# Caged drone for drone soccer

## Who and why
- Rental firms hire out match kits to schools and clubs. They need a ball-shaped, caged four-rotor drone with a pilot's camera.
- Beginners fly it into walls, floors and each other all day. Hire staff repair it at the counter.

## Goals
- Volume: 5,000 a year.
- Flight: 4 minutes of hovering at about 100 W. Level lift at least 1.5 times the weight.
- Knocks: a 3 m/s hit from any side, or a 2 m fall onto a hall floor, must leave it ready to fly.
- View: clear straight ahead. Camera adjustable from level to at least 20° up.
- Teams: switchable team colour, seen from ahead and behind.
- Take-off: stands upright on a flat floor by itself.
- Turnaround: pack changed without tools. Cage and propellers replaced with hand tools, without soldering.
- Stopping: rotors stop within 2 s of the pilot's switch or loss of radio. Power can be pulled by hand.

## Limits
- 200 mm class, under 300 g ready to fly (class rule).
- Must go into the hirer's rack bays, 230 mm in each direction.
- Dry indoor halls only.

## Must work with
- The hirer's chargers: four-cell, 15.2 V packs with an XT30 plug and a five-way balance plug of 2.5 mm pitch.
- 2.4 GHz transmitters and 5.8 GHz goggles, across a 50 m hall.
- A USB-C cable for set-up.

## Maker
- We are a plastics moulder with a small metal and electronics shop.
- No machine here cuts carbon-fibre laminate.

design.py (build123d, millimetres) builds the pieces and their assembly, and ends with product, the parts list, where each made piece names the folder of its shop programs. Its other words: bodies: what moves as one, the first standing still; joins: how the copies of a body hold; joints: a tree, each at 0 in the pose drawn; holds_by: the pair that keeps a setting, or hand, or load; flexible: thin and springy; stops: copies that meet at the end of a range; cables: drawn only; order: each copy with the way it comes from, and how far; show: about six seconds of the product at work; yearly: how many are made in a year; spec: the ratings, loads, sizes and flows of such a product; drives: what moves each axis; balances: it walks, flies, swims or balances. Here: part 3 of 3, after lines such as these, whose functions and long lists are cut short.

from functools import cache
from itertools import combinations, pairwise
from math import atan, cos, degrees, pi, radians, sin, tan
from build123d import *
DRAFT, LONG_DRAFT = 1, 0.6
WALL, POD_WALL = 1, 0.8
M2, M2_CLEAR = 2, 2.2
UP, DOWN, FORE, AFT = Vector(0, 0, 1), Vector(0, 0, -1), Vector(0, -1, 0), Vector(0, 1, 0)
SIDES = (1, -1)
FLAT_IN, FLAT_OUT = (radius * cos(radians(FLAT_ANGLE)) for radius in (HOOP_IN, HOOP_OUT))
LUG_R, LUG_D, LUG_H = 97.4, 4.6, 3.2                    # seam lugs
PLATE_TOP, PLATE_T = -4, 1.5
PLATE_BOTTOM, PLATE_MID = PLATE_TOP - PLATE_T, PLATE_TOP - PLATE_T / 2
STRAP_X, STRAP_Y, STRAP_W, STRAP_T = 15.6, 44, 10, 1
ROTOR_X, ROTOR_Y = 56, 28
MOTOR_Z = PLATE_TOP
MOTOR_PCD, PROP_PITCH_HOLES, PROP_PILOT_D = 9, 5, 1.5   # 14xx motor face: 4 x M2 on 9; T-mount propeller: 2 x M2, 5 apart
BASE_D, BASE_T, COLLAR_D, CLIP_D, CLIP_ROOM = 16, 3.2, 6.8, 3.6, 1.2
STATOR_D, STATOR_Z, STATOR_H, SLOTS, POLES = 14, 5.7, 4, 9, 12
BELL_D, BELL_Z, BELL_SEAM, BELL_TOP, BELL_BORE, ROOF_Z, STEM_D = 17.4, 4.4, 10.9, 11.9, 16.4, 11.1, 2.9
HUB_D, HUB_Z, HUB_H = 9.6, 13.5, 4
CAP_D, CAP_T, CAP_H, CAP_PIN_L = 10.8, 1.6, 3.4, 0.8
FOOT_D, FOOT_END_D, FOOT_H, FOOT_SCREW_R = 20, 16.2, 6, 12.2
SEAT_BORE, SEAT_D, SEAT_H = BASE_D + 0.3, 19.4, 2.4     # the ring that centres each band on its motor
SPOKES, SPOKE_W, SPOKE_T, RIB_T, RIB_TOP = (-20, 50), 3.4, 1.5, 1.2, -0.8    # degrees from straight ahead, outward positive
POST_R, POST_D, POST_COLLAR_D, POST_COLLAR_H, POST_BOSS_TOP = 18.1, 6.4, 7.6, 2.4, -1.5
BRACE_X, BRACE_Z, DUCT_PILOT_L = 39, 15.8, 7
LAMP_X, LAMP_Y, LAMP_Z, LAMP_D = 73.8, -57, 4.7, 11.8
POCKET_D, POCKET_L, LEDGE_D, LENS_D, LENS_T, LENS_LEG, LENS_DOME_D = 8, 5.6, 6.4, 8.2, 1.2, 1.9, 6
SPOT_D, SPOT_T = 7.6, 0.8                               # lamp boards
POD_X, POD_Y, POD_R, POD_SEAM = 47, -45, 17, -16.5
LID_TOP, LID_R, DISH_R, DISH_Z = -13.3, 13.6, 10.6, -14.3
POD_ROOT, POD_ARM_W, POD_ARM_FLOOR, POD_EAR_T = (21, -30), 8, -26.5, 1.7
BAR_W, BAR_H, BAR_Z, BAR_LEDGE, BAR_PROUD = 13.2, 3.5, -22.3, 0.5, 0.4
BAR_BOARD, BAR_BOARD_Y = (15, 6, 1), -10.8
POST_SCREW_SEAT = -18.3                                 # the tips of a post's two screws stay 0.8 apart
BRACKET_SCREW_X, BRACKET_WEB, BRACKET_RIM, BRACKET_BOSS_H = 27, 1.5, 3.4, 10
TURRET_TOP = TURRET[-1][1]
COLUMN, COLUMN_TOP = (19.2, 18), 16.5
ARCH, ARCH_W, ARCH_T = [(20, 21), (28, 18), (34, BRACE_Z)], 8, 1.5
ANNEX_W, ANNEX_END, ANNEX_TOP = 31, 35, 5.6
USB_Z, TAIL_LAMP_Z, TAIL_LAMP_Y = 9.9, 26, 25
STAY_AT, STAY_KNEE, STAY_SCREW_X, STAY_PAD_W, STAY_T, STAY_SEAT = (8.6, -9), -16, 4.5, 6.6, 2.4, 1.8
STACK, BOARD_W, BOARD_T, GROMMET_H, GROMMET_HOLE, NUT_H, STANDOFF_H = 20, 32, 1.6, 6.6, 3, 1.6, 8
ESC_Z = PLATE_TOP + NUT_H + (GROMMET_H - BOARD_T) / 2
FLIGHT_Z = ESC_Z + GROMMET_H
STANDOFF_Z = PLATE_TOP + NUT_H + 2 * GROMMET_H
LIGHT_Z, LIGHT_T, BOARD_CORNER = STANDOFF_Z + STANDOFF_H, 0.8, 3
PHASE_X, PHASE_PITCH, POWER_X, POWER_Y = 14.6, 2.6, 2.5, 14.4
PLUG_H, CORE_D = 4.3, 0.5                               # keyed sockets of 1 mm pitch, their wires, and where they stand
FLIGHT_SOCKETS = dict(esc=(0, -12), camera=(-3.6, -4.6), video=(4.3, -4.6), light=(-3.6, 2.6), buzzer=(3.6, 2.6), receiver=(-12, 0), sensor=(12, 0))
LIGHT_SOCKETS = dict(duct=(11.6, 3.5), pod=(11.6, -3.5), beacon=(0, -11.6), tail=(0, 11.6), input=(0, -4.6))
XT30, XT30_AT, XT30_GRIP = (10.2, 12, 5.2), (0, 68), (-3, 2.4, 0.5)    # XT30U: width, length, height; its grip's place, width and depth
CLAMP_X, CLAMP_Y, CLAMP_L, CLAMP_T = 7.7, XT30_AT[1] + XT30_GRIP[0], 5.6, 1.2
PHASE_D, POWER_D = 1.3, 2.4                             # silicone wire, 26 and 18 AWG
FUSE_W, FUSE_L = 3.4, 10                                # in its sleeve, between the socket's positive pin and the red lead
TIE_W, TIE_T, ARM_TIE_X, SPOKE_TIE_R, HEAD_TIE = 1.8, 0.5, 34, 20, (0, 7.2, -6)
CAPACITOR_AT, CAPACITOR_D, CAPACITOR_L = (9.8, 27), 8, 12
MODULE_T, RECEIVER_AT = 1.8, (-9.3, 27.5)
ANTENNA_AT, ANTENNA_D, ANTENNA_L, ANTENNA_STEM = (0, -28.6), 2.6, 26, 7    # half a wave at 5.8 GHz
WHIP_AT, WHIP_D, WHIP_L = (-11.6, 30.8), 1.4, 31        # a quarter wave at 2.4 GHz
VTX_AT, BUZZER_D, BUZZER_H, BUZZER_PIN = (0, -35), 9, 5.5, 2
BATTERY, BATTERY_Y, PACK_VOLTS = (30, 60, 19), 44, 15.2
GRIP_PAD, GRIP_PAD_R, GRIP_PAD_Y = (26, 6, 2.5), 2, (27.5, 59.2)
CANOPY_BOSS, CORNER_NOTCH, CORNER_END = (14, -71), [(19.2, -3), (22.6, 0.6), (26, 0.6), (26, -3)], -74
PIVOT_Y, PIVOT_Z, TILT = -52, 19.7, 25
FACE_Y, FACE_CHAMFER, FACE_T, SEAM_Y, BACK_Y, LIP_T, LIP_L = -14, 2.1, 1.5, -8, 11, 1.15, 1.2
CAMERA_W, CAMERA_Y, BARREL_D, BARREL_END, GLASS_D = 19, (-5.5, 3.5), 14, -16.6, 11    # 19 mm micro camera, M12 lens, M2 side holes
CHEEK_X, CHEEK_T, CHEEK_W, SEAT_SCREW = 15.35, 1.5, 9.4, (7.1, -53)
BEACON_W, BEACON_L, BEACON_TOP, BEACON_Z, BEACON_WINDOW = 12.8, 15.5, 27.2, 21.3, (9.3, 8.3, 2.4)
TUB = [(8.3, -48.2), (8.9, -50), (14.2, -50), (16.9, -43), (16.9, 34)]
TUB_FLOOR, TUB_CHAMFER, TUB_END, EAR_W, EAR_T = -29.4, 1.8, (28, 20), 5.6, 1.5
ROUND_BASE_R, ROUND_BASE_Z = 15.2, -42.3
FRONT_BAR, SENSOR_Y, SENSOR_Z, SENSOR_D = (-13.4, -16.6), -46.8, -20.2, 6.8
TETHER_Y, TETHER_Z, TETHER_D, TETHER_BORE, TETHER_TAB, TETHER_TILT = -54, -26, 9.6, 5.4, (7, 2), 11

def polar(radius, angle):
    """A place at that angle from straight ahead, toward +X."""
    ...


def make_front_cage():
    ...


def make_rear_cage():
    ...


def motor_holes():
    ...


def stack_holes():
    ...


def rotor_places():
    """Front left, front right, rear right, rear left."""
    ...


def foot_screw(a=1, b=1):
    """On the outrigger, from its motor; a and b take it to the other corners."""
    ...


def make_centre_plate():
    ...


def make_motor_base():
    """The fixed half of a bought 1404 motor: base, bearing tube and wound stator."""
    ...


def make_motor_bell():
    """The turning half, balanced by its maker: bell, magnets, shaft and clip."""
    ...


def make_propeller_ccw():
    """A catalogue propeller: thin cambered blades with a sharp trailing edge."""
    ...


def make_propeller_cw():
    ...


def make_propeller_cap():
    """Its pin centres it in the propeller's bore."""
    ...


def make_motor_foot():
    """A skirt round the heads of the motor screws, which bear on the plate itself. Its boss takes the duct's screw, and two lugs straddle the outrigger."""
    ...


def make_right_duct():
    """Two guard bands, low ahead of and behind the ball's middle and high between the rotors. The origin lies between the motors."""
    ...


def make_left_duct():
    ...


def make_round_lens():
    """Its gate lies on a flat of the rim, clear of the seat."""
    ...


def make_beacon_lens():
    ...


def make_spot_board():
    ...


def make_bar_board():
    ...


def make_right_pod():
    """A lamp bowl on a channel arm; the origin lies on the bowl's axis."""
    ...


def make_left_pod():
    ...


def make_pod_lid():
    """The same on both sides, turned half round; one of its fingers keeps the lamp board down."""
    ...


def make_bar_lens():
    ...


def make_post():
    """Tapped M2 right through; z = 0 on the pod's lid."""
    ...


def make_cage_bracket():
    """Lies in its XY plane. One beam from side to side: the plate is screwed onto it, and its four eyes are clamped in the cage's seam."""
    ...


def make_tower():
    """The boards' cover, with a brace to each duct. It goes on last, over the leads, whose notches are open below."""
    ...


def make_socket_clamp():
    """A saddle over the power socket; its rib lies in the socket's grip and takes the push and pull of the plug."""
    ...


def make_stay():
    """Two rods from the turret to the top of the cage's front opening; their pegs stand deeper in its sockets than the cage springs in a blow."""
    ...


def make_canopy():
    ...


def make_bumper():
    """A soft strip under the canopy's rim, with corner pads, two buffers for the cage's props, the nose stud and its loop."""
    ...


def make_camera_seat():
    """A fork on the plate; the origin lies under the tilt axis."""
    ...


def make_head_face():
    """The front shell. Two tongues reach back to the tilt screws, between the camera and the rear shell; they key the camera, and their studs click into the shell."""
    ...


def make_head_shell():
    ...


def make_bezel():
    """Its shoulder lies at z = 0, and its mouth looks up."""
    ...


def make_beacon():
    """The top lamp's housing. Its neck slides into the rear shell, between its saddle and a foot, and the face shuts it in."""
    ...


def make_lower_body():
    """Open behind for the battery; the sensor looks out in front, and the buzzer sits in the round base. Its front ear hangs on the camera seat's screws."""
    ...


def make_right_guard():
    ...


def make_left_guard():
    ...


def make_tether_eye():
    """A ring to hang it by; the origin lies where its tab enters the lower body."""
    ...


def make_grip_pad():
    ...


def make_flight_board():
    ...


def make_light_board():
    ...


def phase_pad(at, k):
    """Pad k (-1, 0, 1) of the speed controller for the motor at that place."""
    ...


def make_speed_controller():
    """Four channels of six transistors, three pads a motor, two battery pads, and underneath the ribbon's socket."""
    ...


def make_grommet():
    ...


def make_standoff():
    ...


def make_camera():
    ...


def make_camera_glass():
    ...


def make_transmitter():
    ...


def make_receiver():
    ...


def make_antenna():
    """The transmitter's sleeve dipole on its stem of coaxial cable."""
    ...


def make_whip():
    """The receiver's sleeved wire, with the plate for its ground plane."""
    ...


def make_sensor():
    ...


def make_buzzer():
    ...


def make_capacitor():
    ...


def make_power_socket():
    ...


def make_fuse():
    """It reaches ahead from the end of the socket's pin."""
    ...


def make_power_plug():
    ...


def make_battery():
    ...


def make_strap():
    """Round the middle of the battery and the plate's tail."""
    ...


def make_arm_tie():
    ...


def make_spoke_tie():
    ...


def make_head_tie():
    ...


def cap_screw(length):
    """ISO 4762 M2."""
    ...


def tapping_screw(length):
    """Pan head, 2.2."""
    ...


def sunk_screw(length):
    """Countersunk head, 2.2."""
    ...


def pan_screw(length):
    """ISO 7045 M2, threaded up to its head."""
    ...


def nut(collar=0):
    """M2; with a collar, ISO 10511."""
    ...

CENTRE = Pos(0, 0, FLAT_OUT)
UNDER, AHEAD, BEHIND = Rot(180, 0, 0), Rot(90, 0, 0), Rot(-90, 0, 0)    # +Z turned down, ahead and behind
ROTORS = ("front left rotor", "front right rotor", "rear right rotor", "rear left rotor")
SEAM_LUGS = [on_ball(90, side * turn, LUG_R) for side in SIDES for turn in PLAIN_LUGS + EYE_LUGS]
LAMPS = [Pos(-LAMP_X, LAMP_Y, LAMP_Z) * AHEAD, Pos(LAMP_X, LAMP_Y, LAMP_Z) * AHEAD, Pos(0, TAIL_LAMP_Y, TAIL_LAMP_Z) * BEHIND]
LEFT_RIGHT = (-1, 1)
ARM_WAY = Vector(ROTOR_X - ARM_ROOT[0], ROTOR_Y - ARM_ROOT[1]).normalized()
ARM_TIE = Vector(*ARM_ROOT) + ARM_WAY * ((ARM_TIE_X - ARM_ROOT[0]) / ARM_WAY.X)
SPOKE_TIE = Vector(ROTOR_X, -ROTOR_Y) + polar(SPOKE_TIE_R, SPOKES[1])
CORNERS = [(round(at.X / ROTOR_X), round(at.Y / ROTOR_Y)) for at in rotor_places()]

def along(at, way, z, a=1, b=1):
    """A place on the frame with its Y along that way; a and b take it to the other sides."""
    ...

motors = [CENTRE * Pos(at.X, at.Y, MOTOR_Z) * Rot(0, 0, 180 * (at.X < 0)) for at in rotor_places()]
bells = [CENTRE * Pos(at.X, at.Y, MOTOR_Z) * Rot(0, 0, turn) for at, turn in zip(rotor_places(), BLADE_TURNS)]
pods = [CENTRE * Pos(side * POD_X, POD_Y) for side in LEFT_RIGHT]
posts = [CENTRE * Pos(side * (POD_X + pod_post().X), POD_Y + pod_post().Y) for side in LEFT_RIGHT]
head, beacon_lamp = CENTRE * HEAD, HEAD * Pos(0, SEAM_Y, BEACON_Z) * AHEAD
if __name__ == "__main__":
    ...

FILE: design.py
    feet = [CENTRE * Location(Plane(at + UP * PLATE_BOTTOM, x_dir=foot_screw(*corner), z_dir=UP)) for at, corner in zip(rotor_places(), CORNERS)]
    foot, base, bell = make_motor_foot(), make_motor_base(), make_motor_bell()
    ccw, cw, cap, lid, post, bar_lens, bar_board = make_propeller_ccw(), make_propeller_cw(), make_propeller_cap(), make_pod_lid(), make_post(), make_bar_lens(), make_bar_board()
    lens, spot_board, grommet, standoff, grip_pad = make_round_lens(), make_spot_board(), make_grommet(), make_standoff(), make_grip_pad()
    m2 = {length: cap_screw(length) for length in (4, 8, 10)}
    stack_screw, arm_tie, spoke_tie = pan_screw(20), make_arm_tie(), make_spoke_tie()
    short_screw, long_screw, plain_nut, lock_nut = tapping_screw(6.5), tapping_screw(9.5), nut(), nut(0.6)
    assembly = Compound(children=[
        CENTRE * Pos(0, 0, PLATE_BOTTOM) * make_centre_plate(),  # Centre plate-1
        CENTRE * AHEAD * make_front_cage(),  # Front cage-1
        CENTRE * Rot(0, 0, 180) * AHEAD * make_rear_cage(),  # Rear cage-1
        CENTRE * AHEAD * make_cage_bracket(),  # Cage bracket-1
        CENTRE * make_stay(),  # Stay-1
        CENTRE * Pos(-ROTOR_X, 0) * make_left_duct(),  # Left duct-1
        CENTRE * Pos(ROTOR_X, 0) * make_right_duct(),  # Right duct-1
        *[at * foot for at in feet],  # Motor foot
        *[at * base for at in motors],  # Motor base
        *[at * bell for at in bells],  # Motor bell
        *[at * Pos(0, 0, HUB_Z) * ccw for at in bells[::2]],  # Propeller CCW
        *[at * Pos(0, 0, HUB_Z) * cw for at in bells[1::2]],  # Propeller CW
        *[at * Pos(0, 0, HUB_Z + HUB_H) * cap for at in bells],  # Propeller cap
        pods[0] * make_left_pod(),  # Left pod-1
        pods[1] * make_right_pod(),  # Right pod-1
        *[at * Rot(0, 0, turn) * lid for at, turn in zip(pods, (180, 0))],  # Pod lid
        *[at * bar_lens for at in pods],  # Bar lens
        *[at * Pos(0, BAR_BOARD_Y, BAR_Z) * AHEAD * bar_board for at in pods],  # Bar board
        *[at * Pos(0, 0, DISH_Z) * post for at in posts],  # Post
        *[CENTRE * at * Pos(0, 0, -LENS_T) * lens for at in LAMPS],  # Round lens
        *[CENTRE * at * Pos(0, 0, -LENS_T - LENS_LEG - SPOT_T) * spot_board for at in (*LAMPS, beacon_lamp)],  # Spot board
        CENTRE * make_tower(),  # Tower-1
        CENTRE * make_canopy(),  # Canopy-1
        CENTRE * make_bumper(),  # Bumper-1
        CENTRE * Pos(0, PIVOT_Y) * make_camera_seat(),  # Camera seat-1
        head * make_head_shell(),  # Head shell-1
        head * make_head_face(),  # Head face-1
        head * Pos(0, FACE_Y) * AHEAD * make_bezel(),  # Bezel-1
        head * make_beacon(),  # Beacon-1
        CENTRE * beacon_lamp * Pos(0, 0, -LENS_T) * make_beacon_lens(),  # Beacon lens-1
        head * make_camera(),  # Camera-1
        head * Pos(0, BARREL_END + 1.4) * AHEAD * make_camera_glass(),  # Camera glass-1
        CENTRE * make_lower_body(),  # Lower body-1
        CENTRE * make_left_guard(),  # Left guard-1
        CENTRE * make_right_guard(),  # Right guard-1
        CENTRE * Pos(0, TUB[0][1], TETHER_Z) * make_tether_eye(),  # Tether eye-1
        CENTRE * Pos(0, SENSOR_Y, SENSOR_Z) * make_sensor(),  # Range sensor-1
        CENTRE * Pos(0, 0, ROUND_BASE_Z + WALL) * make_buzzer(),  # Buzzer-1
        CENTRE * Pos(0, 0, ESC_Z) * make_speed_controller(),  # Speed controller-1
        CENTRE * Pos(0, 0, FLIGHT_Z) * make_flight_board(),  # Flight board-1
        CENTRE * Pos(0, 0, LIGHT_Z) * make_light_board(),  # Light board-1
        *[CENTRE * Pos(x, y, PLATE_TOP + NUT_H + k * GROMMET_H) * grommet for k in (0, 1) for x, y in stack_holes()],  # Grommet
        *[CENTRE * Pos(x, y, STANDOFF_Z) * standoff for x, y in stack_holes()],  # Standoff
        CENTRE * Pos(*VTX_AT, PLATE_TOP) * make_transmitter(),  # Video transmitter-1
        CENTRE * Pos(*ANTENNA_AT, PLATE_TOP + MODULE_T) * make_antenna(),  # Antenna-1
        CENTRE * Pos(*RECEIVER_AT, PLATE_TOP) * make_receiver(),  # Receiver-1
        CENTRE * Pos(*WHIP_AT, PLATE_TOP + MODULE_T) * make_whip(),  # Radio whip-1
        CENTRE * Pos(*CAPACITOR_AT, PLATE_TOP + CAPACITOR_D / 2) * make_capacitor(),  # Capacitor-1
        CENTRE * Pos(*XT30_AT, PLATE_TOP + XT30[2] / 2) * make_power_socket(),  # Power socket-1
        CENTRE * Pos(*XT30_AT, PLATE_TOP + XT30[2] / 2) * make_power_plug(),  # Power plug-1
        CENTRE * Pos(POWER_X, XT30_AT[1] - XT30[1] / 2 - 2.5, PLATE_TOP + XT30[2] / 2) * make_fuse(),  # Fuse-1
        CENTRE * Pos(0, CLAMP_Y, PLATE_TOP) * make_socket_clamp(),  # Socket clamp-1
        *[CENTRE * along(ARM_TIE, ARM_WAY, PLATE_BOTTOM, a, b) * arm_tie for a in SIDES for b in SIDES],  # Arm tie
        *[CENTRE * along(SPOKE_TIE, polar(1, SPOKES[1]), PLATE_TOP, side) * spoke_tie for side in LEFT_RIGHT],  # Spoke tie
        head * Pos(HEAD_TIE) * AHEAD * make_head_tie(),  # Head tie-1

        *[CENTRE * Pos(0, y, PLATE_BOTTOM - GRIP_PAD[2]) * grip_pad for y in GRIP_PAD_Y],  # Grip pad
        CENTRE * Pos(0, BATTERY_Y, PLATE_BOTTOM - GRIP_PAD[2] - BATTERY[2] / 2) * make_battery(),  # Battery-1
        CENTRE * Pos(0, STRAP_Y) * make_strap(),  # Strap-1
        *[at * Pos(hole + DOWN * PLATE_T) * UNDER * m2[4] for at in motors for hole in motor_holes()],  # Motor screw
        *[at * Pos(FOOT_SCREW_R, 0, PLATE_T + SEAT_H) * long_screw for at in feet],  # Duct screw
        *[at * Pos(0, side * PROP_PITCH_HOLES / 2, HUB_Z + HUB_H + CAP_T) * m2[8] for at in bells for side in SIDES],  # Propeller screw
        *[at * Pos(0, 0, POST_SCREW_SEAT) * UNDER * m2[8] for at in posts],  # Post screw
        *[at * Pos(0, 0, POST_BOSS_TOP) * m2[8] for at in posts],  # Post screw
        *[CENTRE * Pos(x, y, PLATE_BOTTOM) * UNDER * stack_screw for x, y in stack_holes()],  # Stack screw
        *[CENTRE * Pos(x, y, PLATE_TOP) * plain_nut for x, y in stack_holes()],  # Stack nut
        *[CENTRE * Pos(x, y, LIGHT_Z + LIGHT_T) * m2[4] for x, y in stack_holes()],  # Board screw
        *[CENTRE * AHEAD * Pos(at + UP * LUG_H) * m2[10] for at in SEAM_LUGS],  # Seam screw
        *[CENTRE * AHEAD * Pos(at + DOWN * LUG_H) * UNDER * lock_nut for at in SEAM_LUGS],  # Seam nut
        *[head * Pos(side * (CHEEK_X + CHEEK_T), 0) * Rot(0, 90 * side, 0) * m2[10] for side in LEFT_RIGHT],  # Tilt screw
        *[CENTRE * Pos(side * BRACKET_SCREW_X, 0, PLATE_TOP) * long_screw for side in LEFT_RIGHT],  # Bracket screw
        *[CENTRE * Pos(a * COLUMN[0], b * COLUMN[1], PLATE_BOTTOM - EAR_T) * UNDER * long_screw for a in SIDES for b in SIDES],  # Tower screw
        *[CENTRE * Pos(side * SEAT_SCREW[0], SEAT_SCREW[1], PLATE_BOTTOM - EAR_T) * UNDER * long_screw for side in SIDES],  # Seat screw
        *[CENTRE * Pos(side * CLAMP_X, CLAMP_Y, PLATE_BOTTOM) * UNDER * sunk_screw(6) for side in SIDES],  # Clamp screw
        *[CENTRE * Pos(side * CANOPY_BOSS[0], CANOPY_BOSS[1], PLATE_BOTTOM) * UNDER * short_screw for side in SIDES],  # Canopy screw
        *[CENTRE * Pos(side * POD_ROOT[0], POD_ROOT[1], PLATE_BOTTOM - POD_EAR_T) * UNDER * long_screw for side in SIDES],  # Pod screw
        *[CENTRE * Pos(side * BRACE_X, 0, BRACE_Z + ARCH_T) * short_screw for side in SIDES],  # Brace screw
        *[CENTRE * Pos(side * STAY_SCREW_X, STAY_AT[1], TURRET_TOP + STAY_SEAT) * short_screw for side in SIDES],  # Stay screw
    ])


def world(x, y, z):
    return [round(x, 2), round(y, 2), round(z + FLAT_OUT, 2)]


def lead(d, finish, *stations, side=1):
    """A cable through (place, direction), or (place, direction, body); side = -1 lays it on the left."""
    return {"d": d, "finish": finish, "through": [[body[0] if body else "frame", world(side * x, y, z), [side * u, v, w]] for (x, y, z), (u, v, w), *body in stations]}


def loom(colours, *stations, side=1):
    """Thin cores side by side along one way, one of each colour."""
    radius, across, cores = CORE_D / 2 / sin(pi / len(colours)), Vector(0.8, 0.5, 0.3), [[] for _ in colours]
    for place, way, *body in stations:
        axis = Axis((0, 0, 0), way)
        across = (across - axis.direction * across.dot(axis.direction)).normalized()
        for k, core in enumerate(cores):
            core.append((Vector(place) + across.rotate(axis, 360 * k / len(colours)) * radius, way, *body))
    return [lead(CORE_D, f"{colour} rubber", *core, side=side) for colour, core in zip(colours, cores)]


def copies(name, *numbers):
    return [f"{name}-{k}" for k in numbers]


def every(name, count):
    return copies(name, *range(1, count + 1))


def put(what, way=None, travel=30, **more):
    return {"put": what if isinstance(what, list) else [what], **({"from": list(way), "travel": travel} if way else {}), **more}


def phase_leads():
    leads = []
    for at in rotor_places():
        end = at.Y / ROTOR_Y
        for k in (-1, 0, 1):
            pad = phase_pad(at, k)
            across = 1.4 * k + 0.6
            leads.append(lead(PHASE_D, "black rubber", ((ROTOR_X - 4.6, at.Y + 1.4 * k * end, 0), (-1, 0, -0.4)), ((ROTOR_X - 9.4, at.Y + (1.4 * k - 0.6) * end, -0.85), (-1, -0.25 * end, -0.05)),
                              ((ARM_TIE.X - across * ARM_WAY.Y, (ARM_TIE.Y + across * ARM_WAY.X) * end, PLATE_TOP + PHASE_D / 2 + 0.05), (-ARM_WAY.X, -ARM_WAY.Y * end, 0)),
                              ((22, pad.Y + (1 - 0.9 * k) * end, 1.4), (-1, -0.3 * end, 0.45)), ((PHASE_X, pad.Y, pad.Z + PHASE_D / 2 + 0.15), (-1, 0, 0)), side=at.X / ROTOR_X))
    return leads


def lamp_leads():
    top, leads = LIGHT_Z + LIGHT_T + PLUG_H, []
    for side in SIDES:
        x, y = LIGHT_SOCKETS["duct"]
        leads.extend(loom(["black"] * 3, ((x, y, top), UP), ((x + 3.3, y - 1.5, top + 4), (1, -0.5, 0)), ((18, -2, top - 1), (0, -0.5, -1)), ((18, -8, 6), (0, 0, -1)), ((18.3, -8.2, 0.5), (0.2, 0, -1)),
                          ((24, -10.5, -3.2), (1, -0.5, 0)), ((ARM_TIE.X, 2.5 - ARM_TIE.Y, PLATE_TOP + 0.55), (ARM_WAY.X, -ARM_WAY.Y, 0)), ((45, -18.3, -3.3), (1, -0.05, 0)), ((ROTOR_X, SEAT_D / 2 + 1 - ROTOR_Y, -3.2), (1, 0, 0)),
                          ((ROTOR_X + 13, 4.5 - ROTOR_Y, -3), (0.8, -0.6, 0)), ((ROTOR_X + 16.4, -4 - ROTOR_Y, -2.9), FORE),
                          (SPOKE_TIE + polar(1.2, SPOKES[1] + 90) + UP * (PLATE_TOP + SPOKE_T + 0.7), polar(1, SPOKES[1])), ((LAMP_X + 0.4, -44.6, 2.2), (0, -1, 0.6)),
                          ((LAMP_X, -49, LAMP_Z - 1.4), FORE), ((LAMP_X, LAMP_Y + LENS_T + LENS_LEG + SPOT_T, LAMP_Z - 1.4), FORE), side=side))
        x, y = LIGHT_SOCKETS["pod"]
        leads.extend(loom(["black"] * 3, ((x, y, top), UP), ((x + 3.3, y - 1.5, top + 4), (1, -0.5, 0)), ((18, -8.5, top - 1), (0, -0.4, -1)), ((18, -13.3, 6), (0, 0, -1)), ((18.3, -13.3, 0.8), (0.2, 0, -1)),
                          ((22.6, -13.4, -2.2), (1, -0.15, 0)), ((27, -19, -1.2), (0.1, -1, 0.1)), ((27.2, -28.5, -1.8), (0, -1, -0.35)), ((28, -33.8, -9), (0.25, -0.2, -1)), ((34.9, -38, -20), (0.85, -0.5, -0.5)),
                          ((43.5, -47, -23.5), (0.6, -1, 0)), ((POD_X, POD_Y + BAR_BOARD_Y, BAR_Z - 1.4), FORE), side=side))
    return leads


def signal_leads():
    flight, light = FLIGHT_Z + BOARD_T + PLUG_H, LIGHT_Z + LIGHT_T + PLUG_H
    at, head, pins = FLIGHT_SOCKETS, "camera head", ROUND_BASE_Z + WALL + BUZZER_H + 2
    video, lamp, serial = ("red", "black", "yellow"), ("red", "black", "white"), ("red", "black", "white", "blue")
    return [
        *(lead(0.6, "white rubber", ((x, -15.6, ESC_Z - 1.4), FORE), ((x, -18.2, 1.4), UP), ((x, -18.2, flight), UP), ((x, -15.1, flight + 3.1), AFT), ((x, at["esc"][1], flight), DOWN))
          for x in (0.7 * (k - 3) for k in range(7))),
        *loom(video, ((*at["camera"], flight), UP), ((-3.6, -9, flight + 4.2), FORE), ((-4, -13.5, flight + 4.2), FORE), ((-4, -17.8, flight), DOWN), ((-4, -17.8, 4.5), DOWN), ((-4, -22.5, 0.2), FORE),
             ((-6, -33, 2.6), FORE), ((-2.5, -41, 3), (0.2, -1, 0.3)), ((-0.9, PIVOT_Y + 6.6, PIVOT_Z - 11), UP, head), ((-0.9, PIVOT_Y + HEAD_TIE[1] - 0.6, PIVOT_Z + HEAD_TIE[2]), UP, head), ((-1.6, PIVOT_Y + 5, PIVOT_Z + 1), UP, head)),
        *loom((*video, "white", "blue"), ((*at["video"], flight), UP), ((4.2, -9, flight + 4.2), FORE), ((3.8, -13.5, flight + 4.2), FORE), ((3.8, -17.8, flight), DOWN), ((3.8, -17.8, 3.6), DOWN), ((3.4, -22.5, -0.9), (0, -1, -0.1)),
             ((3.4, -28.5, -1.5), FORE)),
        *loom(lamp, ((*LIGHT_SOCKETS["beacon"], light), UP), ((2.2, -14.7, light + 3.8), (0.7, -1, 0)), ((5, -17.7, light - 1), (0.1, 0, -1)), ((5.4, -17.8, 4.6), DOWN), ((5.4, -22.5, 0.4), FORE), ((7, -33, 2.8), FORE),
             ((2.7, -41, 3), (-0.2, -1, 0.3)), ((0.9, PIVOT_Y + 6.6, PIVOT_Z - 11), UP, head), ((0.9, PIVOT_Y + HEAD_TIE[1] - 0.6, PIVOT_Z + HEAD_TIE[2]), UP, head),
             ((0.8, PIVOT_Y + 7.6, PIVOT_Z + 3), UP, head), ((0, PIVOT_Y + 4.6, PIVOT_Z + 13), (0, -0.3, 1), head),
             ((0, PIVOT_Y - 0.5, PIVOT_Z + BEACON_Z - 1.8), FORE, head), ((0, PIVOT_Y + SEAM_Y + LENS_T + LENS_LEG + SPOT_T, PIVOT_Z + BEACON_Z - 1.8), FORE, head)),
        # The tail lamp's lead lies in a loop of 110 mm in the turret, so that it is plugged with the tower held beside the stack.
        *loom(lamp, ((*LIGHT_SOCKETS["tail"], light), UP), ((-4, 9, 33), (-1, -0.6, 0.8)), ((-10.5, 0, 37), (0, -1, 0.1)), ((0, -11, 37.5), (1, 0, 0)), ((10.5, 0, 38), AFT), ((3, 8, 39), (-1, 0, 0)),
             ((-3, 0, 38), (0, -1, -0.5)), ((0, -3, 32), (0.3, 0.4, -1)), ((1.6, 8, 28.6), (0, 1, -0.1)), ((0, TAIL_LAMP_Y - LENS_T - LENS_LEG - SPOT_T, TAIL_LAMP_Z + 1.2), AFT)),
        *loom(lamp, ((*at["light"], flight), UP), ((-8, 4, flight + 3.9), (-1, 0.1, 0)), ((-14, 4.8, flight + 3.9), (-1, 0, 0)), ((-18, 5.5, flight + 8), UP), ((-18, 6, light + 2), UP), ((-11, 3, light + 7), (1, -0.6, 0)),
             ((-4, -2.5, light + 5.5), (1, -0.5, -0.5)), ((*LIGHT_SOCKETS["input"], light), DOWN)),
        *loom(serial, ((*at["receiver"], flight), UP), ((-15.1, 1, flight + 3.4), (-1, 0.5, 0)), ((-18.2, 2.6, flight - 1), (0, 0.2, -1)), ((-17.8, 13, 5.4), (0.1, 1, -0.2)), ((-13.6, 17.8, 2.4), (0.5, 1, -0.6)),
             ((RECEIVER_AT[0] - 4.3, RECEIVER_AT[1] - 3.5, PLATE_TOP + MODULE_T + 0.6), (0, 1, -0.2))),
        *loom(serial, ((*at["sensor"], flight), UP), ((15.1, -1, flight + 3.6), (1, -0.5, 0)), ((18.2, -2.5, flight - 1), DOWN), ((18.2, -4.4, 2), DOWN), ((15, -5.3, -2.2), (-1, -0.1, -0.5)),
             ((12, -5.4, -7), (-0.3, 0, -1)), ((3, -24, -18), (-0.2, -1, -0.1)), ((0, SENSOR_Y + 3, SENSOR_Z + 2), FORE)),
        lead(0.9, "red rubber", ((*at["buzzer"], flight), UP), ((8, 4, flight + 4), (1, 0.1, 0)), ((14, 4.6, flight + 4), (1, 0, 0)), ((18.2, 4, flight - 1), DOWN), ((18.2, 4, 2), DOWN), ((15.2, 5.2, -2.6), (-1, 0.1, -0.6)),
             ((12.6, 5.4, -7), (-0.3, 0, -1)), ((6, 4.2, -20), (-0.5, -0.2, -1)), ((BUZZER_PIN, 0, pins), DOWN)),
        lead(0.9, "black rubber", ((at["buzzer"][0] - 1, at["buzzer"][1], flight), UP), ((8, 5.2, flight + 4.4), (1, 0.1, 0)), ((14, 5.8, flight + 4.2), (1, 0, 0)), ((18.2, 5.2, flight - 1), DOWN), ((18.2, 5.2, 2), DOWN), ((14.6, 5.6, -1.7), (-1, 0, -0.4)),
             ((10.8, 5.4, -7), (-0.4, 0, -1)), ((3, 4.2, -20), (-0.5, -0.2, -1)), ((-BUZZER_PIN, 0, pins), DOWN))]


def power_leads():
    level, rear, leads = PLATE_TOP + XT30[2] / 2, BATTERY_Y + BATTERY[1] / 2, []
    for side, colour in zip(SIDES, ("red rubber", "black rubber")):
        x = side * POWER_X
        leads += [lead(POWER_D, colour, ((x + 7, rear, -17), AFT), ((x + 4, rear + 14.5, -9.5), UP), ((x, XT30_AT[1] + XT30[1] / 2 + 7, level), FORE)),
                  lead(POWER_D, colour, ((x, XT30_AT[1] - XT30[1] / 2 - 2.5 - FUSE_L * (side > 0), level), FORE), ((x, ANNEX_END - 2, level), FORE), ((x, POWER_Y, ESC_Z + BOARD_T + POWER_D / 2 + 0.15), FORE)),
                  lead(0.6, colour, ((CAPACITOR_AT[0] + side * 1.7, CAPACITOR_AT[1] - CAPACITOR_L / 2, 1.2), FORE), ((x / 2 + 5, 17.4 - 0.6 * side, 3.2 - 1.4 * side), (-1, -0.3, 0)),
                       ((x + 1.5, POWER_Y + 0.6, ESC_Z + BOARD_T + 0.45), (-0.5, -1, -0.6 * (side < 0))))]
    return leads


def pod_steps(k, pod):
    return [{"group": f"pod {k}", "steps": [put(pod), put(f"Bar lens-{k}", FORE, 10), put(f"Bar board-{k}", UP), put(f"Pod lid-{k}", UP), put(f"Post-{k}", UP), put(f"Post screw-{k}", DOWN, 35)]},
            put(f"@pod {k}", DOWN, 50)]


def made(name, material, finish):
    return {name: {"folder": name.lower().replace(" ", "_"), "material": material, "finish": finish}}


def tapped(*spans):
    return [{"male": False, "d": M2, "pitch": 0.4, "from": list(a), "to": list(b)} for a, b in spans]


BLACK, DARK, WHITE, ORANGE, METAL_BLACK = "#17181b plastic", "#26241e plastic", "#f4eee4 plastic", "#f79a0a plastic", "#1b1b1d anodised aluminium"
MOTOR = "brushless outrunner motor 1404, 9N12P, 6000 rpm/V, 3-4S, 5 A continuous, 7.5 A peak, balanced, with 26 AWG leads"
TRANSMITTER = "5.8 GHz video transmitter module 25 mW with on-screen display, serial control and sleeve dipole, 5 V 1 W, on foam tape"
RECEIVER = "2.4 GHz radio receiver module with quarter-wave whip, 5 V 0.2 W, on foam tape"
CAMERA = "FPV micro camera 19 x 19 with M12 lens, 5 V 0.6 W"
PROPELLERS = ("Propeller CCW-1", "Propeller CW-1", "Propeller CCW-2", "Propeller CW-2")
HEAD_COPIES = ["Head shell-1", "Head face-1", "Bezel-1", "Beacon-1", "Beacon lens-1", "Spot board-4", "Camera-1", "Camera glass-1", "Head tie-1", *every("Tilt screw", 2)]

product = {
    "name": "Caged soccer ball drone, 200 mm class",
    "yearly": 5000,
    "pieces": {
        **made("Centre plate", "aluminium 7075-T6", METAL_BLACK),    # as stiff and strong as the usual carbon fibre laminate, which no machine here cuts
        **made("Front cage", "PA6", BLACK), **made("Rear cage", "PA6", BLACK),    # nylon: polycarbonate would freeze in these struts
        **made("Cage bracket", "PA6", DARK), **made("Stay", "PA6", BLACK),    # unfilled, and conditioned after moulding like the cage: a blow on the seam bows the bracket
        **made("Left duct", "PA6", DARK), **made("Right duct", "PA6", DARK), **made("Motor foot", "PA6", DARK),
        "Motor base": {"bought": MOTOR, "material": "aluminium", "finish": METAL_BLACK, "grams": 4.9, "threads": tapped(*((at, at + UP * BASE_T) for at in motor_holes()))},
        "Motor bell": {"bought": MOTOR, "material": "aluminium", "finish": METAL_BLACK, "grams": 3.8,
                       "threads": tapped(*(((0, side * PROP_PITCH_HOLES / 2, HUB_Z), (0, side * PROP_PITCH_HOLES / 2, ROOF_Z)) for side in SIDES))},
        **{f"Propeller {hand}": {"bought": f"three-blade propeller 2 x 1.5 inch, T-mount, {hand}, balanced", "material": "PC", "finish": ORANGE, "grams": 0.6} for hand in ("CCW", "CW")},
        **made("Propeller cap", "PA6", BLACK), **made("Socket clamp", "PA6-GF30", DARK),
        **made("Left pod", "PA6", DARK), **made("Right pod", "PA6", DARK), **made("Pod lid", "PA6", DARK),
        "Post": {"folder": "post", "material": "aluminium 6061-T6", "finish": "#f08a10 anodised aluminium", "threads": tapped(((0, 0, 0), (0, 0, PLATE_TOP - DISH_Z)))},
        **made("Bar lens", "PC", "#f3f6f8 plastic"), **made("Round lens", "PC", "#f3f6f8 plastic"), **made("Beacon lens", "PC", "#f3f6f8 plastic"),    # clear: the lamps give the team's colour
        **made("Bar board", "FR4", "white plastic"), **made("Spot board", "FR4", "white plastic"), **made("Flight board", "FR4", "green plastic"), **made("Light board", "FR4", "green plastic"),
        **made("Tower", "PA6", DARK), **made("Lower body", "PC-ABS", BLACK), **made("Canopy", "PC-ABS", WHITE), **made("Bumper", "TPU", ORANGE), **made("Camera seat", "PA6-GF30", DARK),
        **made("Head face", "PC-ABS", ORANGE), **made("Bezel", "PC-ABS", BLACK), **made("Beacon", "PC-ABS", WHITE),
        **made("Left guard", "PC-ABS", ORANGE), **made("Right guard", "PC-ABS", ORANGE), **made("Tether eye", "PC-ABS", ORANGE), **made("Grip pad", "rubber", "black rubber"),
        "Head shell": {"folder": "head_shell", "material": "PC-ABS", "finish": ORANGE, "inside": "black plastic"},
        "Camera": {"bought": CAMERA, "material": "ABS", "finish": "black plastic", "grams": 5.6,    # its two threads are brass inserts
                   "threads": tapped(*(((side * CAMERA_W / 2, 0, 0), (side * (CAMERA_W / 2 - 4), 0, 0)) for side in SIDES))},
        "Camera glass": {"bought": CAMERA, "material": "glass", "finish": "#1d3320 plastic", "grams": 0.3},
        "Speed controller": {"bought": "four-channel brushless speed controller 20 x 20, 2-4S, 4 x 15 A", "material": "FR4", "finish": "#202226 plastic", "grams": 4.5},
        "Video transmitter": {"bought": TRANSMITTER, "material": "FR4", "finish": "steel", "grams": 1.5},
        "Antenna": {"bought": TRANSMITTER, "material": "PVC", "finish": "black plastic", "grams": 0.4},
        "Receiver": {"bought": RECEIVER, "material": "FR4", "finish": "steel", "grams": 0.5},
        "Radio whip": {"bought": RECEIVER, "material": "PVC", "finish": "black plastic", "grams": 0.1},
        "Range sensor": {"bought": "time-of-flight range sensor module with lens, 5 V 0.1 W", "material": "ABS", "finish": "#34343a plastic", "grams": 0.7},
        "Buzzer": {"bought": "active magnetic buzzer 9 x 5.5, 5 V 30 mA", "material": "ABS", "finish": "black plastic", "grams": 0.7},
        "Capacitor": {"bought": "polymer capacitor 470 uF 25 V, 8 x 12", "material": "aluminium", "finish": "aluminium", "grams": 0.9},
        "Power socket": {"bought": "XT30U-M connector, 15 A, 30 A peak", "material": "PA6", "finish": "yellow plastic", "grams": 0.8},
        "Power plug": {"bought": "XT30U-F connector, 15 A, 30 A peak", "material": "PA6", "finish": "yellow plastic", "grams": 0.8},
        "Fuse": {"bought": "surface-mount fuse 30 A, 32 V DC, 10 x 3.1 x 3.1, in heat-shrink sleeve", "material": "PVC", "finish": "black plastic", "grams": 0.3},
        "Battery": {"bought": "lithium polymer battery pack 4S high-voltage 15.2 V 500 mAh 80C with balance plug", "material": "PVC", "finish": "#3a3d44 plastic", "grams": 50},
        **{name: {"bought": "cable tie 1.8 x 71", "material": "PA6", "finish": BLACK, "flexible": True, "grams": 0.06} for name in ("Arm tie", "Spoke tie", "Head tie")},
        "Strap": {"bought": "hook-and-loop strap 10 x 140", "material": "fabric", "finish": "black fabric", "flexible": True, "grams": 0.9},
        "Grommet": {"bought": "silicone damping grommet M2 x 6.6", "material": "silicone", "finish": "#6db7e8 rubber", "grams": 0.06},
        "Standoff": {"bought": "hexagon standoff M2 x 8, tapped through", "material": "aluminium", "finish": "aluminium", "grams": 0.16, "threads": tapped(((0, 0, 0), (0, 0, STANDOFF_H)))},
        **{name: {"bought": f"ISO4762 M2x{length}", "finish": "blackened steel"} for name, length in
           (("Motor screw", 4), ("Propeller screw", 8), ("Post screw", 8), ("Board screw", 4), ("Seam screw", 10), ("Tilt screw", 10))},
        **{name: {"bought": "TAPPING 2.2x9.5", "finish": "blackened steel"} for name in ("Bracket screw", "Tower screw", "Pod screw", "Seat screw", "Duct screw")},
        **{name: {"bought": "TAPPING 2.2x6.5", "finish": "blackened steel"} for name in ("Canopy screw", "Brace screw", "Stay screw")},
        "Clamp screw": {"bought": "WOOD 2.2x6", "finish": "blackened steel"},    # the stock's countersunk thread-forming screw
        "Stack screw": {"bought": "ISO7045 M2x20", "finish": "blackened steel"},
        "Stack nut": {"bought": "ISO4032 M2"}, "Seam nut": {"bought": "ISO10511 M2", "finish": "blackened steel"},
    },
    "bodies": {
        "frame": ["Centre plate-1"],
        **{name: [PROPELLERS[k - 1], f"Motor bell-{k}", f"Propeller cap-{k}", *copies("Propeller screw", 2 * k - 1, 2 * k)] for k, name in enumerate(ROTORS, 1)},
        "camera head": HEAD_COPIES,
    },
    # Every metric screw without a lock nut carries a thread-locking patch, which is not listed
    "joins": [
        ["Bar lens-1", "Left pod-1", "glue"], ["Bar lens-2", "Right pod-1", "glue"], ["Round lens-1", "Left duct-1", "glue"], ["Round lens-2", "Right duct-1", "glue"], ["Round lens-3", "Tower-1", "glue"],
        ["Beacon lens-1", "Beacon-1", "glue"], ["Bezel-1", "Head face-1", "glue"], ["Head face-1", "Head shell-1", "snap"],
        *([copy, "Lower body-1", "glue"] for copy in ("Left guard-1", "Right guard-1", "Tether eye-1", "Range sensor-1", "Buzzer-1")),
        ["Capacitor-1", "Centre plate-1", "glue"],
        *([copy, "Centre plate-1", "glue"] for copy in ("Receiver-1", "Video transmitter-1", *every("Grip pad", 2))),    # adhesive tape that peels off
        ["Power plug-1", "Power socket-1", "press"],    # sprung contacts, plugged by hand
        ["Fuse-1", "Power socket-1", "glue"],    # soldered to the positive pin
        ["Strap-1", "Battery-1", "tie"], ["Strap-1", "Centre plate-1", "tie"],    # closed by hook and loop
        *([copy, "Centre plate-1", "tie"] for copy in every("Arm tie", 4)), ["Spoke tie-1", "Left duct-1", "tie"], ["Spoke tie-2", "Right duct-1", "tie"],
    ],
    "joints": [
        *({"name": name, "type": "hinge", "on": "frame", "moves": name, "at": world(at.X, at.Y, MOTOR_Z + STATOR_Z), "axis": [0, 0, 1]} for name, at in zip(ROTORS, rotor_places())),
        {"name": "camera tilt", "type": "hinge", "on": "frame", "moves": "camera head", "at": world(0, PIVOT_Y, PIVOT_Z), "axis": [-1, 0, 0], "range": [0, TILT], "holds_by": ["Camera seat-1", "Head shell-1"]},
    ],
    # The tilt is set with both screws eased, and held by drawing them tight.
    "stops": [{"joint": "camera tilt", "at": 0, "between": ["Head face-1", "Canopy-1"]}, {"joint": "camera tilt", "at": TILT, "between": ["Head shell-1", "Canopy-1"]}],
    # At 60,000 rpm a motor takes 7.2 A at 11.3 V, and the four-cell pack still gives 13 V at 25 A; the flight board goes no higher.
    # Each rotor then gives 1.9 N. Less what pods, arms and cage block (a third in front, a seventh behind), that is twice the weight in level flight.
    "drives": [{"joint": name, "by": [f"Motor base-{k}", f"Motor bell-{k}"], "rated": 0.0072, "peak": 0.011, "speed": 360000} for k, name in enumerate(ROTORS, 1)],
    "balances": True,
    # Rails. 15.2 V, 7 A hovering and 25 A peak: battery, XT30, 30 A fuse on its positive pin, two 18 AWG leads, speed controller with the capacitor on its pads; over the ribbon, 0.5 A of it to the flight board.
    #   5 V, 2 A: the flight board's converter, for camera, video transmitter, buzzer and the light board with its six lamps.
    #   Logic, 5 V less a diode, 0.2 A: from that converter or from USB, for receiver, range sensor and the 3.3 V regulator. USB feeds nothing else.
    #   3.3 V, 0.3 A: the flight board's regulator, for processor, gyroscope and barometer.
    # Each motor: one channel of the speed controller (15 A) and its three 26 AWG leads along its arm. It brakes electrically, and back EMF stands for an encoder.
    # Camera, video transmitter, receiver, range sensor, buzzer, light board: one keyed socket each on the flight board. Each lamp: one on the light board.
    # Stop: the pilot's switch, loss of radio, a landing or an overturn ends the four motor signals within a second; pulling the XT30, in the cage's rear window, removes all power.
    # The pack has no circuit or fuse of its own: the 30 A fuse opens in a short circuit, the speed controller limits the current otherwise, and the flight board measures the voltage, warns on the screen and by buzzer and tail lamp, and lands.
    "cables": [*power_leads(), *phase_leads(), *lamp_leads(), *signal_leads()],
    "order": [
        put("Centre plate-1"), put(every("Grip pad", 2), DOWN), put("Cage bracket-1", DOWN, 50), put(every("Bracket screw", 2), UP),
        *(step for duct, corners in (("Left duct-1", (1, 4)), ("Right duct-1", (2, 3))) for step in
          (put(duct, UP, 40), *(put(f"{piece}-{k}", way) for k in corners for piece, way in (("Motor foot", DOWN), ("Duct screw", UP))))),
        *(step for k in range(1, 5) for step in (put([f"Motor base-{k}", f"Motor bell-{k}"], UP, 40), put(copies("Motor screw", *range(4 * k - 3, 4 * k + 1)), DOWN))),
        put(every("Stack screw", 4), DOWN), put(every("Stack nut", 4), UP),
        {"group": "speed controller", "steps": [put("Speed controller-1"), put(copies("Grommet", 1, 2, 3, 4), DOWN, 10)]}, put("@speed controller", UP),
        put(["Capacitor-1", "Power socket-1"], UP), put("Fuse-1", UP), put("Socket clamp-1", UP), put(every("Clamp screw", 2), DOWN),    # now the speed controller's leads are soldered
        {"group": "flight board", "steps": [put("Flight board-1"), put(copies("Grommet", 5, 6, 7, 8), DOWN, 10)]}, put("@flight board", UP), put(every("Standoff", 4), UP),
        # Each of the next units is plugged into the flight board, which lies open, as it comes.
        put(["Receiver-1", "Radio whip-1"], UP, 40), put(["Video transmitter-1", "Antenna-1"], UP, 40), put("Camera seat-1", UP),
        {"group": "lower body", "steps": [put("Lower body-1"), put("Buzzer-1", UP, 40), put("Range sensor-1", path=[[0, 5, 0], [0, 0, 30]]), put(["Left guard-1", "Right guard-1", "Tether eye-1"], FORE, 10)]},
        put("@lower body", DOWN, 60), put(every("Seat screw", 2), DOWN),
        put("Bumper-1", UP, 40), put("Canopy-1", UP, 60), put(every("Canopy screw", 2), DOWN),
        {"group": "beacon", "steps": [put("Beacon-1"), put("Spot board-4", FORE, 10), put("Beacon lens-1", FORE, 10)]},
        {"group": "face", "steps": [put("Head face-1"), put("Bezel-1", FORE, 10), put(["Camera-1", "Camera glass-1"], AFT)]},
        {"group": "head", "steps": [put("Head shell-1"), put("@beacon", FORE.rotate(Axis.X, -DRAFT)), put("Head tie-1", in_place="tied"), put("@face", FORE)]},
        put("@head", UP, 40), *(put(f"Tilt screw-{k}", (side, 0, 0), 12) for k, side in enumerate(LEFT_RIGHT, 1)),
        # Then each lamp is plugged into the light board; a round lamp's plug goes first through its pocket.
        put("Light board-1", UP), put(every("Board screw", 4), UP),
        *pod_steps(1, "Left pod-1"), *pod_steps(2, "Right pod-1"), put(every("Pod screw", 2), DOWN), put(copies("Post screw", 3, 4), UP),
        put(copies("Spot board", 1, 2), FORE, 10), put(copies("Round lens", 1, 2), FORE, 10), put([*every("Arm tie", 4), *every("Spoke tie", 2)], in_place="tied"),
        {"group": "tower", "steps": [put("Tower-1"), put("Spot board-3", AFT, 10), put("Round lens-3", AFT, 10)]},
        put("@tower", UP, 60), put(every("Tower screw", 4), DOWN), put(every("Brace screw", 2), UP),
        put(list(PROPELLERS), UP), put(every("Propeller cap", 4), UP), put(every("Propeller screw", 8), UP),
        put("Stay-1", UP), put(every("Stay screw", 2), UP),
        put("Front cage-1", FORE, 120), put("Rear cage-1", AFT, 120), put(every("Seam screw", 8), FORE, 60), put(every("Seam nut", 8), AFT, 60),
        put("Battery-1", AFT, 100), put("Power plug-1", AFT, 80), put("Strap-1", in_place="threaded"),    # the strap is threaded first and closed last
    ],
    "show": [
        {"light": True, "seconds": 0.5},
        {"move": {name: 360 * (-1) ** k for k, name in enumerate(ROTORS)}, "seconds": 1.2},
        {"move": {**{name: 1800 * (-1) ** k for k, name in enumerate(ROTORS)}, "camera tilt": TILT}, "seconds": 2.2, "steady": True},
        {"move": {**{name: 3240 * (-1) ** k for k, name in enumerate(ROTORS)}, "camera tilt": 0}, "seconds": 2.2, "steady": True},
    ],
    "spec": {"size": [204, 192, 200], "grams": 240, "volts": PACK_VOLTS, "watts": 100, "run_hours": 0.07},
}
